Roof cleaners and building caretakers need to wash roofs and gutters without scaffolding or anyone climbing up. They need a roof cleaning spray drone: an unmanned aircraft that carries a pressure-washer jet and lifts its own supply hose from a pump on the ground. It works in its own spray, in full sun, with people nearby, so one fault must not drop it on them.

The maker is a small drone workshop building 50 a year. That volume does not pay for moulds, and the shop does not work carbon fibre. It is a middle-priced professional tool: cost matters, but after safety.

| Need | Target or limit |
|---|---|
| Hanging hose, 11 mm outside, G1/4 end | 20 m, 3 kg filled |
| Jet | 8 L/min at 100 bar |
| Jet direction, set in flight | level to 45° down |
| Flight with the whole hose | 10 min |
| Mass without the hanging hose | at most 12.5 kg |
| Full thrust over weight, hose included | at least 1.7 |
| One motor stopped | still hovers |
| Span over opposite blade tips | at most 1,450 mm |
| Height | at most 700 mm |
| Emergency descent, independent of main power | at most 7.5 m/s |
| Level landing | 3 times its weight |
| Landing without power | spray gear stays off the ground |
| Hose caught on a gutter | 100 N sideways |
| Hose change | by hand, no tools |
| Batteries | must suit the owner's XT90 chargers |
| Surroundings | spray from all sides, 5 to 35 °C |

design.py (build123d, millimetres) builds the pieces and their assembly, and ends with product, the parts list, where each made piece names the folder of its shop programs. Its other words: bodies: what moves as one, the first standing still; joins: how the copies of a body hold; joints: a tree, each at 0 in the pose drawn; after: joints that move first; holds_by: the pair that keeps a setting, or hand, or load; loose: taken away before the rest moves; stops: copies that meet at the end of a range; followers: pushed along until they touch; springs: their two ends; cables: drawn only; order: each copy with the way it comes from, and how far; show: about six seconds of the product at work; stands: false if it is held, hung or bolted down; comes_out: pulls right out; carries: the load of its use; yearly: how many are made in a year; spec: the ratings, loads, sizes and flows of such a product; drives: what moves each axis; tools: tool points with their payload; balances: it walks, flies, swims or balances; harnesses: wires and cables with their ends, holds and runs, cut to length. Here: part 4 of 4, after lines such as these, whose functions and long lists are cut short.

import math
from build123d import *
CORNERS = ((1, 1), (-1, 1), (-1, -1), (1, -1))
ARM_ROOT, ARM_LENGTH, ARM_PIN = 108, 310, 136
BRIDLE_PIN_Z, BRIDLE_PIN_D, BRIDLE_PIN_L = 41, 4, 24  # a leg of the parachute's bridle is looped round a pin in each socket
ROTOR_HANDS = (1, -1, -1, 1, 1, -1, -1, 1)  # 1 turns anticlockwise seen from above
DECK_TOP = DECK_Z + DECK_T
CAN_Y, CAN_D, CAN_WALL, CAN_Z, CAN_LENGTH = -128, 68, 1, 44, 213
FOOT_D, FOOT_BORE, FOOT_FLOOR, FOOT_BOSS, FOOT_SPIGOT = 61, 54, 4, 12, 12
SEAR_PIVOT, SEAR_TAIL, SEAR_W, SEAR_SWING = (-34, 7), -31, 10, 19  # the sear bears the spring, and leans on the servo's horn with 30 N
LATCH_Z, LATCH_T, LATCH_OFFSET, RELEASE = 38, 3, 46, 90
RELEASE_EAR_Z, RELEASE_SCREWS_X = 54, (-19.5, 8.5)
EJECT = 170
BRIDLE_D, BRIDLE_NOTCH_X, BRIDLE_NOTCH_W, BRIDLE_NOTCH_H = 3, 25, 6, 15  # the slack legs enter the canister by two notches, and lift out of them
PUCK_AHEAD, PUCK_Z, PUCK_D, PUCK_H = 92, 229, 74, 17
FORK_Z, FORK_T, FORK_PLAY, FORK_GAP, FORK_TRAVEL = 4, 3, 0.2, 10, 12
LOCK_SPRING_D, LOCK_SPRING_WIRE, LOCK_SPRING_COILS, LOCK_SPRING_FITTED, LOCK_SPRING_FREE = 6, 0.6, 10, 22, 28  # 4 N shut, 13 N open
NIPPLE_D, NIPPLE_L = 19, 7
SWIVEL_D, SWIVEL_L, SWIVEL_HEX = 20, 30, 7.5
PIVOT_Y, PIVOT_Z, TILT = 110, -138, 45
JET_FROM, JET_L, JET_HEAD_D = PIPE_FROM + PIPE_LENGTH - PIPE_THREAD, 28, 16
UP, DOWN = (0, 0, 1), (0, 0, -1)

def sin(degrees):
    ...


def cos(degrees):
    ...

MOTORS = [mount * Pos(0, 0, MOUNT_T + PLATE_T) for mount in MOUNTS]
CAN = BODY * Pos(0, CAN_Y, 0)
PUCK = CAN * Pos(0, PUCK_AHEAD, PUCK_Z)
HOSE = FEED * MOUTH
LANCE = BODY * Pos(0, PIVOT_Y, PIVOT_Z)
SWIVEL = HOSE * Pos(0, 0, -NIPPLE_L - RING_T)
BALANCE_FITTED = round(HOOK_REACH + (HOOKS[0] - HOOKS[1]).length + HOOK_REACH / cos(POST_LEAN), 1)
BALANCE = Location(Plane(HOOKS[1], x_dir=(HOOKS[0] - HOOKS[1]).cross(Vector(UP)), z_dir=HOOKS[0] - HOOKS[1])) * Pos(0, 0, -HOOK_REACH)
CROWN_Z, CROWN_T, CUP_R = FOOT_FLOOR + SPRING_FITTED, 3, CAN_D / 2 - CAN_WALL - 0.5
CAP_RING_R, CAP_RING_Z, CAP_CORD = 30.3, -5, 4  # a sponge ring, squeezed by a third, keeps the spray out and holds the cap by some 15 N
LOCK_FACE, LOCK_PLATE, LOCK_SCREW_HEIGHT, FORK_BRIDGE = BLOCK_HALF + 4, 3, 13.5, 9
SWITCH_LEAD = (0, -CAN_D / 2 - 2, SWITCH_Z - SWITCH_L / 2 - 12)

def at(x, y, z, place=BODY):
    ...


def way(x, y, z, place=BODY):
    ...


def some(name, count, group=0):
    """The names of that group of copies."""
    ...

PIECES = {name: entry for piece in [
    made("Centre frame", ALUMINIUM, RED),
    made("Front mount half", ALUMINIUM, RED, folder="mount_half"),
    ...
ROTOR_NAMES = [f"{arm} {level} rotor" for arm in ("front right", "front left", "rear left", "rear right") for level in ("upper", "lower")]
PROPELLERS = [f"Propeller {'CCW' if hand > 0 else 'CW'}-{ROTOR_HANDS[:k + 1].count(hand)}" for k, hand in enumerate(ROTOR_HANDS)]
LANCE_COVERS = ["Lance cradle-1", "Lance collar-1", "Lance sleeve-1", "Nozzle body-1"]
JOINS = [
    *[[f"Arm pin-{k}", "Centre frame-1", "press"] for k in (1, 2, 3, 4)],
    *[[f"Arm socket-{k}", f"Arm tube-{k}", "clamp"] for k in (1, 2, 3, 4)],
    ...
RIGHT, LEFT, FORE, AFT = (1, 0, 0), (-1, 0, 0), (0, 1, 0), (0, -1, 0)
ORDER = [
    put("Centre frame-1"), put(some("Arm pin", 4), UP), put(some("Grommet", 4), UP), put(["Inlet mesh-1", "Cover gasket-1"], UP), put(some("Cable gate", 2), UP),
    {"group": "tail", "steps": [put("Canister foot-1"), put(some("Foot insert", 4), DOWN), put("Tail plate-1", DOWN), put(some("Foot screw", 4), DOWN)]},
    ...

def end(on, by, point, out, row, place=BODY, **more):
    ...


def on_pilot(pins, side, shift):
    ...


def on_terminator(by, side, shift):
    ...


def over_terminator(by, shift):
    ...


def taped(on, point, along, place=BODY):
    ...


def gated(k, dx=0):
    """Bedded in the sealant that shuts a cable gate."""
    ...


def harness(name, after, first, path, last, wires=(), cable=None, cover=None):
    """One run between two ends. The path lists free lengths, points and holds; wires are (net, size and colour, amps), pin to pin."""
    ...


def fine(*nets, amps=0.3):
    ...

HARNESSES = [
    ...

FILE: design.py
    harness("Parachute switch", "@puck", end("Parachute switch-1", "lead", SWITCH_LEAD, DOWN, RIGHT, CAN),
            [85, (-16, -33, 92, CAN), (-31, -19, 80, CAN), taped("Canister-1", (-CAN_D / 2 - 1.2, 0, 58), (0, 0.3, -1), CAN), 55, (-33, -108, 36), gated(2, -2), 145, (-12, -78, 44), (10, -80, 60), (48, -42, 76)],
            over_terminator("JST GH 3", -8), fine("SWITCH", "STATUS_LAMP", "GND", amps=0.01), cover="sleeve"),
    harness("Release servo", "@puck", end("Release servo-1", "lead", (-17, -LATCH_OFFSET, RELEASE_EAR_Z + 19), LEFT, FORE, CAN),
            [98, (-27, -171, 55), (-24, -158, 24), taped("Canister foot-1", (-FOOT_D / 2 - 1.4, 0, 18), FORE, CAN), 46, gated(2, 1.8), 115, (0, -75, 30), (40, -80, 46),
             taped("Deck-1", (56, -54, DECK_TOP + 1.3), (1, 1, 0)), 32], on_terminator("JST GH 3", AFT, 5),
            [("RELEASE", "AWG26 silicone orange", 0.01), ("CELL", "AWG26 silicone red", 0.7), ("GND", "AWG26 silicone brown", 0.7)], cover="twisted"),
    harness("Satellite puck", "@puck", end("Satellite puck-1", "lead", (PUCK_D / 2 * sin(40), -PUCK_D / 2 * cos(40), 4), (sin(40), -cos(40), 0), UP, PUCK),
            [80, (30, -88, 222), taped("Canister-1", (23.2, 27.6, 180), DOWN, CAN), 115, taped("Canister-1", (23.2, 27.6, 70), DOWN, CAN), 55, (27, -102, 42), gated(1),
             60, (24, -74, 38), (14, -83, 50), taped("Deck-1", (8, -66, DECK_TOP + 1.8), FORE), 37],
            on_pilot(6, AFT, 0), fine("+5V", "CAN_H", "CAN_L", "ARM_SWITCH", "ARM_LAMP", "GND", amps=0.2), cover="braid"),
]


def bridle_leg(side, ahead):
    """From its pin over the cover, where tear-off tape holds it, and up the canister into the bag."""
    pin, up = ARM_PIN * cos(45), (28.3 - 1.3 * ahead, CAN_Y + 23.5 + 1.5 * ahead)
    notch, high = BRIDLE_NOTCH_X - 1.2 * ahead, CAN_Z + CAN_LENGTH - BRIDLE_NOTCH_H + BRIDLE_D
    bag = CAN_Y + math.sqrt(CUP_R ** 2 - notch ** 2)
    over = [(80, 80, 67), (76, 40, 85), (76, -60, 85), (62, -88, 86), (42, -97, 87)] if ahead > 0 else [(76, -87, 70), (58, -97, 80), (42, -101, 83)]
    points = [(pin, ahead * pin, BRIDLE_PIN_Z + BRIDLE_PIN_D / 2), (86, ahead * 86, 59), *over, *[(*up, z) for z in (110, 155, 200, 235)], (notch, bag + 4, high)]
    return {"d": BRIDLE_D, "finish": "black fabric", "through": [*[["airframe", at(side * x, y, z)] for x, y, z in points], ["parachute", at(side * notch, bag, high)]]}


HOVER_TURNS = {name: 1440 * hand for name, hand in zip(ROTOR_NAMES, ROTOR_HANDS)}

product = {
    "name": "Roof cleaning spray drone",
    "yearly": 50,
    "pieces": PIECES,
    "bodies": {
        "airframe": ["Centre frame-1"],
        **{name: [f"Motor shaft-{k + 1}", f"Motor bell-{k + 1}", PROPELLERS[k], f"Spinner nut-{k + 1}"] for k, name in enumerate(ROTOR_NAMES)},
        "lance": ["Lance hub-1", "Tilt horn-1", *some("Horn pin", 2), "Stop screw-1", "Spring post-1", "Swivel stem-1", "Lance pipe-1", *LANCE_COVERS, "Jet-1", "Jet seal-1"],
        "hose": ["Hose spindle-1", "Sealing ring-7", "Hose end-1", "Supply hose-1"],
        "lock": ["Swivel lock-1", "Lock fork-1"],
        "sear": ["Sear-1"],
        "latch": ["Release horn-1"],
        "parachute": ["Ejector piston-1", "Canopy-1"],
        "cap": ["Canister cap-1", "Cap ring-1"],
    },
    "joins": JOINS,
    "joints": [
        *[{"name": name, "type": "hinge", "on": "airframe", "moves": name, "at": at(0, 0, 12, motor), "axis": UP} for name, motor in zip(ROTOR_NAMES, MOTORS)],
        {"name": "lance tilt", "type": "hinge", "on": "airframe", "moves": "lance", "at": at(0, 0, 0, LANCE), "axis": LEFT, "range": [0, TILT]},  # under 20 for landing
        {"name": "hose swivel", "type": "hinge", "on": "airframe", "moves": "hose", "at": at(0, 0, 7 - SWIVEL_L, SWIVEL), "axis": way(*UP, HOSE)},
        {"name": "hose lock", "type": "slide", "on": "airframe", "moves": "lock", "at": at(0, LOCK_FACE, FORK_Z, HOSE), "axis": way(*FORE, HOSE), "range": [0, FORK_TRAVEL]},
        {"name": "release", "type": "hinge", "on": "airframe", "moves": "latch", "at": at(0, -LATCH_OFFSET, RELEASE_EAR_Z - 5, CAN), "axis": UP, "range": [0, RELEASE]},
        {"name": "sear", "type": "hinge", "on": "airframe", "moves": "sear", "at": at(0, *SEAR_PIVOT, CAN), "axis": RIGHT, "range": [0, SEAR_SWING]},
        # the canopy pushes the cap off as it is thrown
        {"name": "cap", "type": "slide", "on": "airframe", "moves": "cap", "at": at(0, 0, CAN_Z + CAN_LENGTH + CAP_RING_Z, CAN), "axis": UP, "range": [0, 50], "loose": True},
        {"name": "eject", "type": "slide", "on": "airframe", "moves": "parachute", "at": at(0, 0, CROWN_Z, CAN), "axis": UP, "range": [0, EJECT], "after": {"release": RELEASE},
         "comes_out": True, "holds_by": ["Sear-1", "Ejector piston-1"]},
    ],
    "followers": [{"joint": "sear", "between": ["Sear-1", "Release horn-1"], "toward": 1}],
    "stops": [{"joint": "lance tilt", "at": 0, "between": ["Stop screw-1", "Stop bar-2"]}, {"joint": "lance tilt", "at": TILT, "between": ["Stop screw-1", "Stop bar-1"]},
              {"joint": "hose lock", "at": 0, "between": ["Swivel lock-1", "Inlet block-1"]}, {"joint": "hose lock", "at": FORK_TRAVEL, "between": ["Swivel lock-1", "Lock screw-1"]}],
    "springs": [
        {"copy": "Ejector spring-1", "from": ["airframe", at(0, 0, FOOT_FLOOR, CAN)], "to": ["parachute", at(0, 0, CROWN_Z, CAN)]},
        {"copy": "Balance spring-1", "from": ["airframe", at(0, 0, 0, BALANCE)], "to": ["lance", at(0, 0, BALANCE_FITTED, BALANCE)]},
        {"copy": "Lock spring-1", "from": ["lock", at(0, LOCK_FACE + LOCK_PLATE, LOCK_SCREW_HEIGHT, HOSE)], "to": ["airframe", at(0, LOCK_FACE + LOCK_PLATE + LOCK_SPRING_FITTED, LOCK_SCREW_HEIGHT, HOSE)]},
    ],
    # The piston's tether, and the four legs of the bridle: braided HMPE of 8 kN, which meet over the centre of mass once the canopy is out
    "cables": [{"d": 2, "finish": "white fabric", "through": [["airframe", at(0, 0, FOOT_BOSS, CAN), UP], ["parachute", at(0, 0, CROWN_Z, CAN), UP]]},
               *[bridle_leg(a, b) for a, b in CORNERS]],
    # A rotor gives 20 N at 5400 rpm and 40 N at 7500; a pair loses a sixth. The tilt servo's peak is what its rail's 4 A limit allows. The horn slides off the sear with 0.13 N m.
    "drives": [
        *[{"joint": name, "by": [f"Motor base-{k + 1}", f"Motor shaft-{k + 1}"], "rated": 0.4, "peak": 0.8, "speed": 45000, "brake": False} for k, name in enumerate(ROTOR_NAMES)],
        {"joint": "lance tilt", "by": ["Tilt servo-1", "Tilt horn-1"], "rated": 3, "peak": 4.5, "speed": 60, "brake": False},
        {"joint": "release", "by": ["Release servo-1", "Release horn-1"], "rated": 0.3, "peak": 0.98, "speed": 500, "brake": False},
    ],
    "tools": [{"on": "Jet-1", "at": at(0, JET_FROM + JET_L, 0, LANCE), "payload_kg": 0}, {"on": "Hose nipple-1", "at": at(0, 0, -NIPPLE_L, HOSE), "payload_kg": 3}],
    "balances": True,
    "stands": False,  # it hovers; landed, it stands on its skids
    "carries": [{"on": ["Hose nipple-1"], "newtons": 30}, {"on": ["Jet-1"], "newtons": 19, "way": AFT}],  # 20 m of filled hose; the jet's recoil
    "harnesses": HARNESSES,
    "order": ORDER,
    "show": [{"move": {**{name: turns * (k + 1) for name, turns in HOVER_TURNS.items()}, "lance tilt": tilt}, "seconds": 1.5, "steady": True} for k, tilt in enumerate((30, 15, TILT, 0))],
    "spec": {
        "grams": 9800,  # an early estimate: the pieces make 10.9 kg, which takes 2400 W to hover with the hose; the grams and watts here are still to be raised
        "volts": 22.2, "watts": 2100, "run_hours": 0.17,
        "mates": [["Hose nipple-1", "G1/4"]],
        "loads": [{"on": "Bridle pin-3", "newtons": 680, "way": UP},  # the canopy opens with 5 g, at worst on one leg
                  {"on": "Hose end-1", "newtons": 100, "way": RIGHT},  # the hose catches on a gutter
                  *[{"on": f"Motor base-{k}", "newtons": 40, "way": UP} for k in (1, 6)],
                  *[{"in": copy, "bar": 100} for copy in ("Inlet block-1", "Hose nipple-1", "Lance hub-1", "Lance pipe-1")]],
        "flows": [{"of": "water", "bar": 100, "in": at(0, 0, -NIPPLE_L - 20, HOSE), "out": at(0, JET_FROM + JET_L - 1, 0, LANCE), "bore": 1}],
    },
}
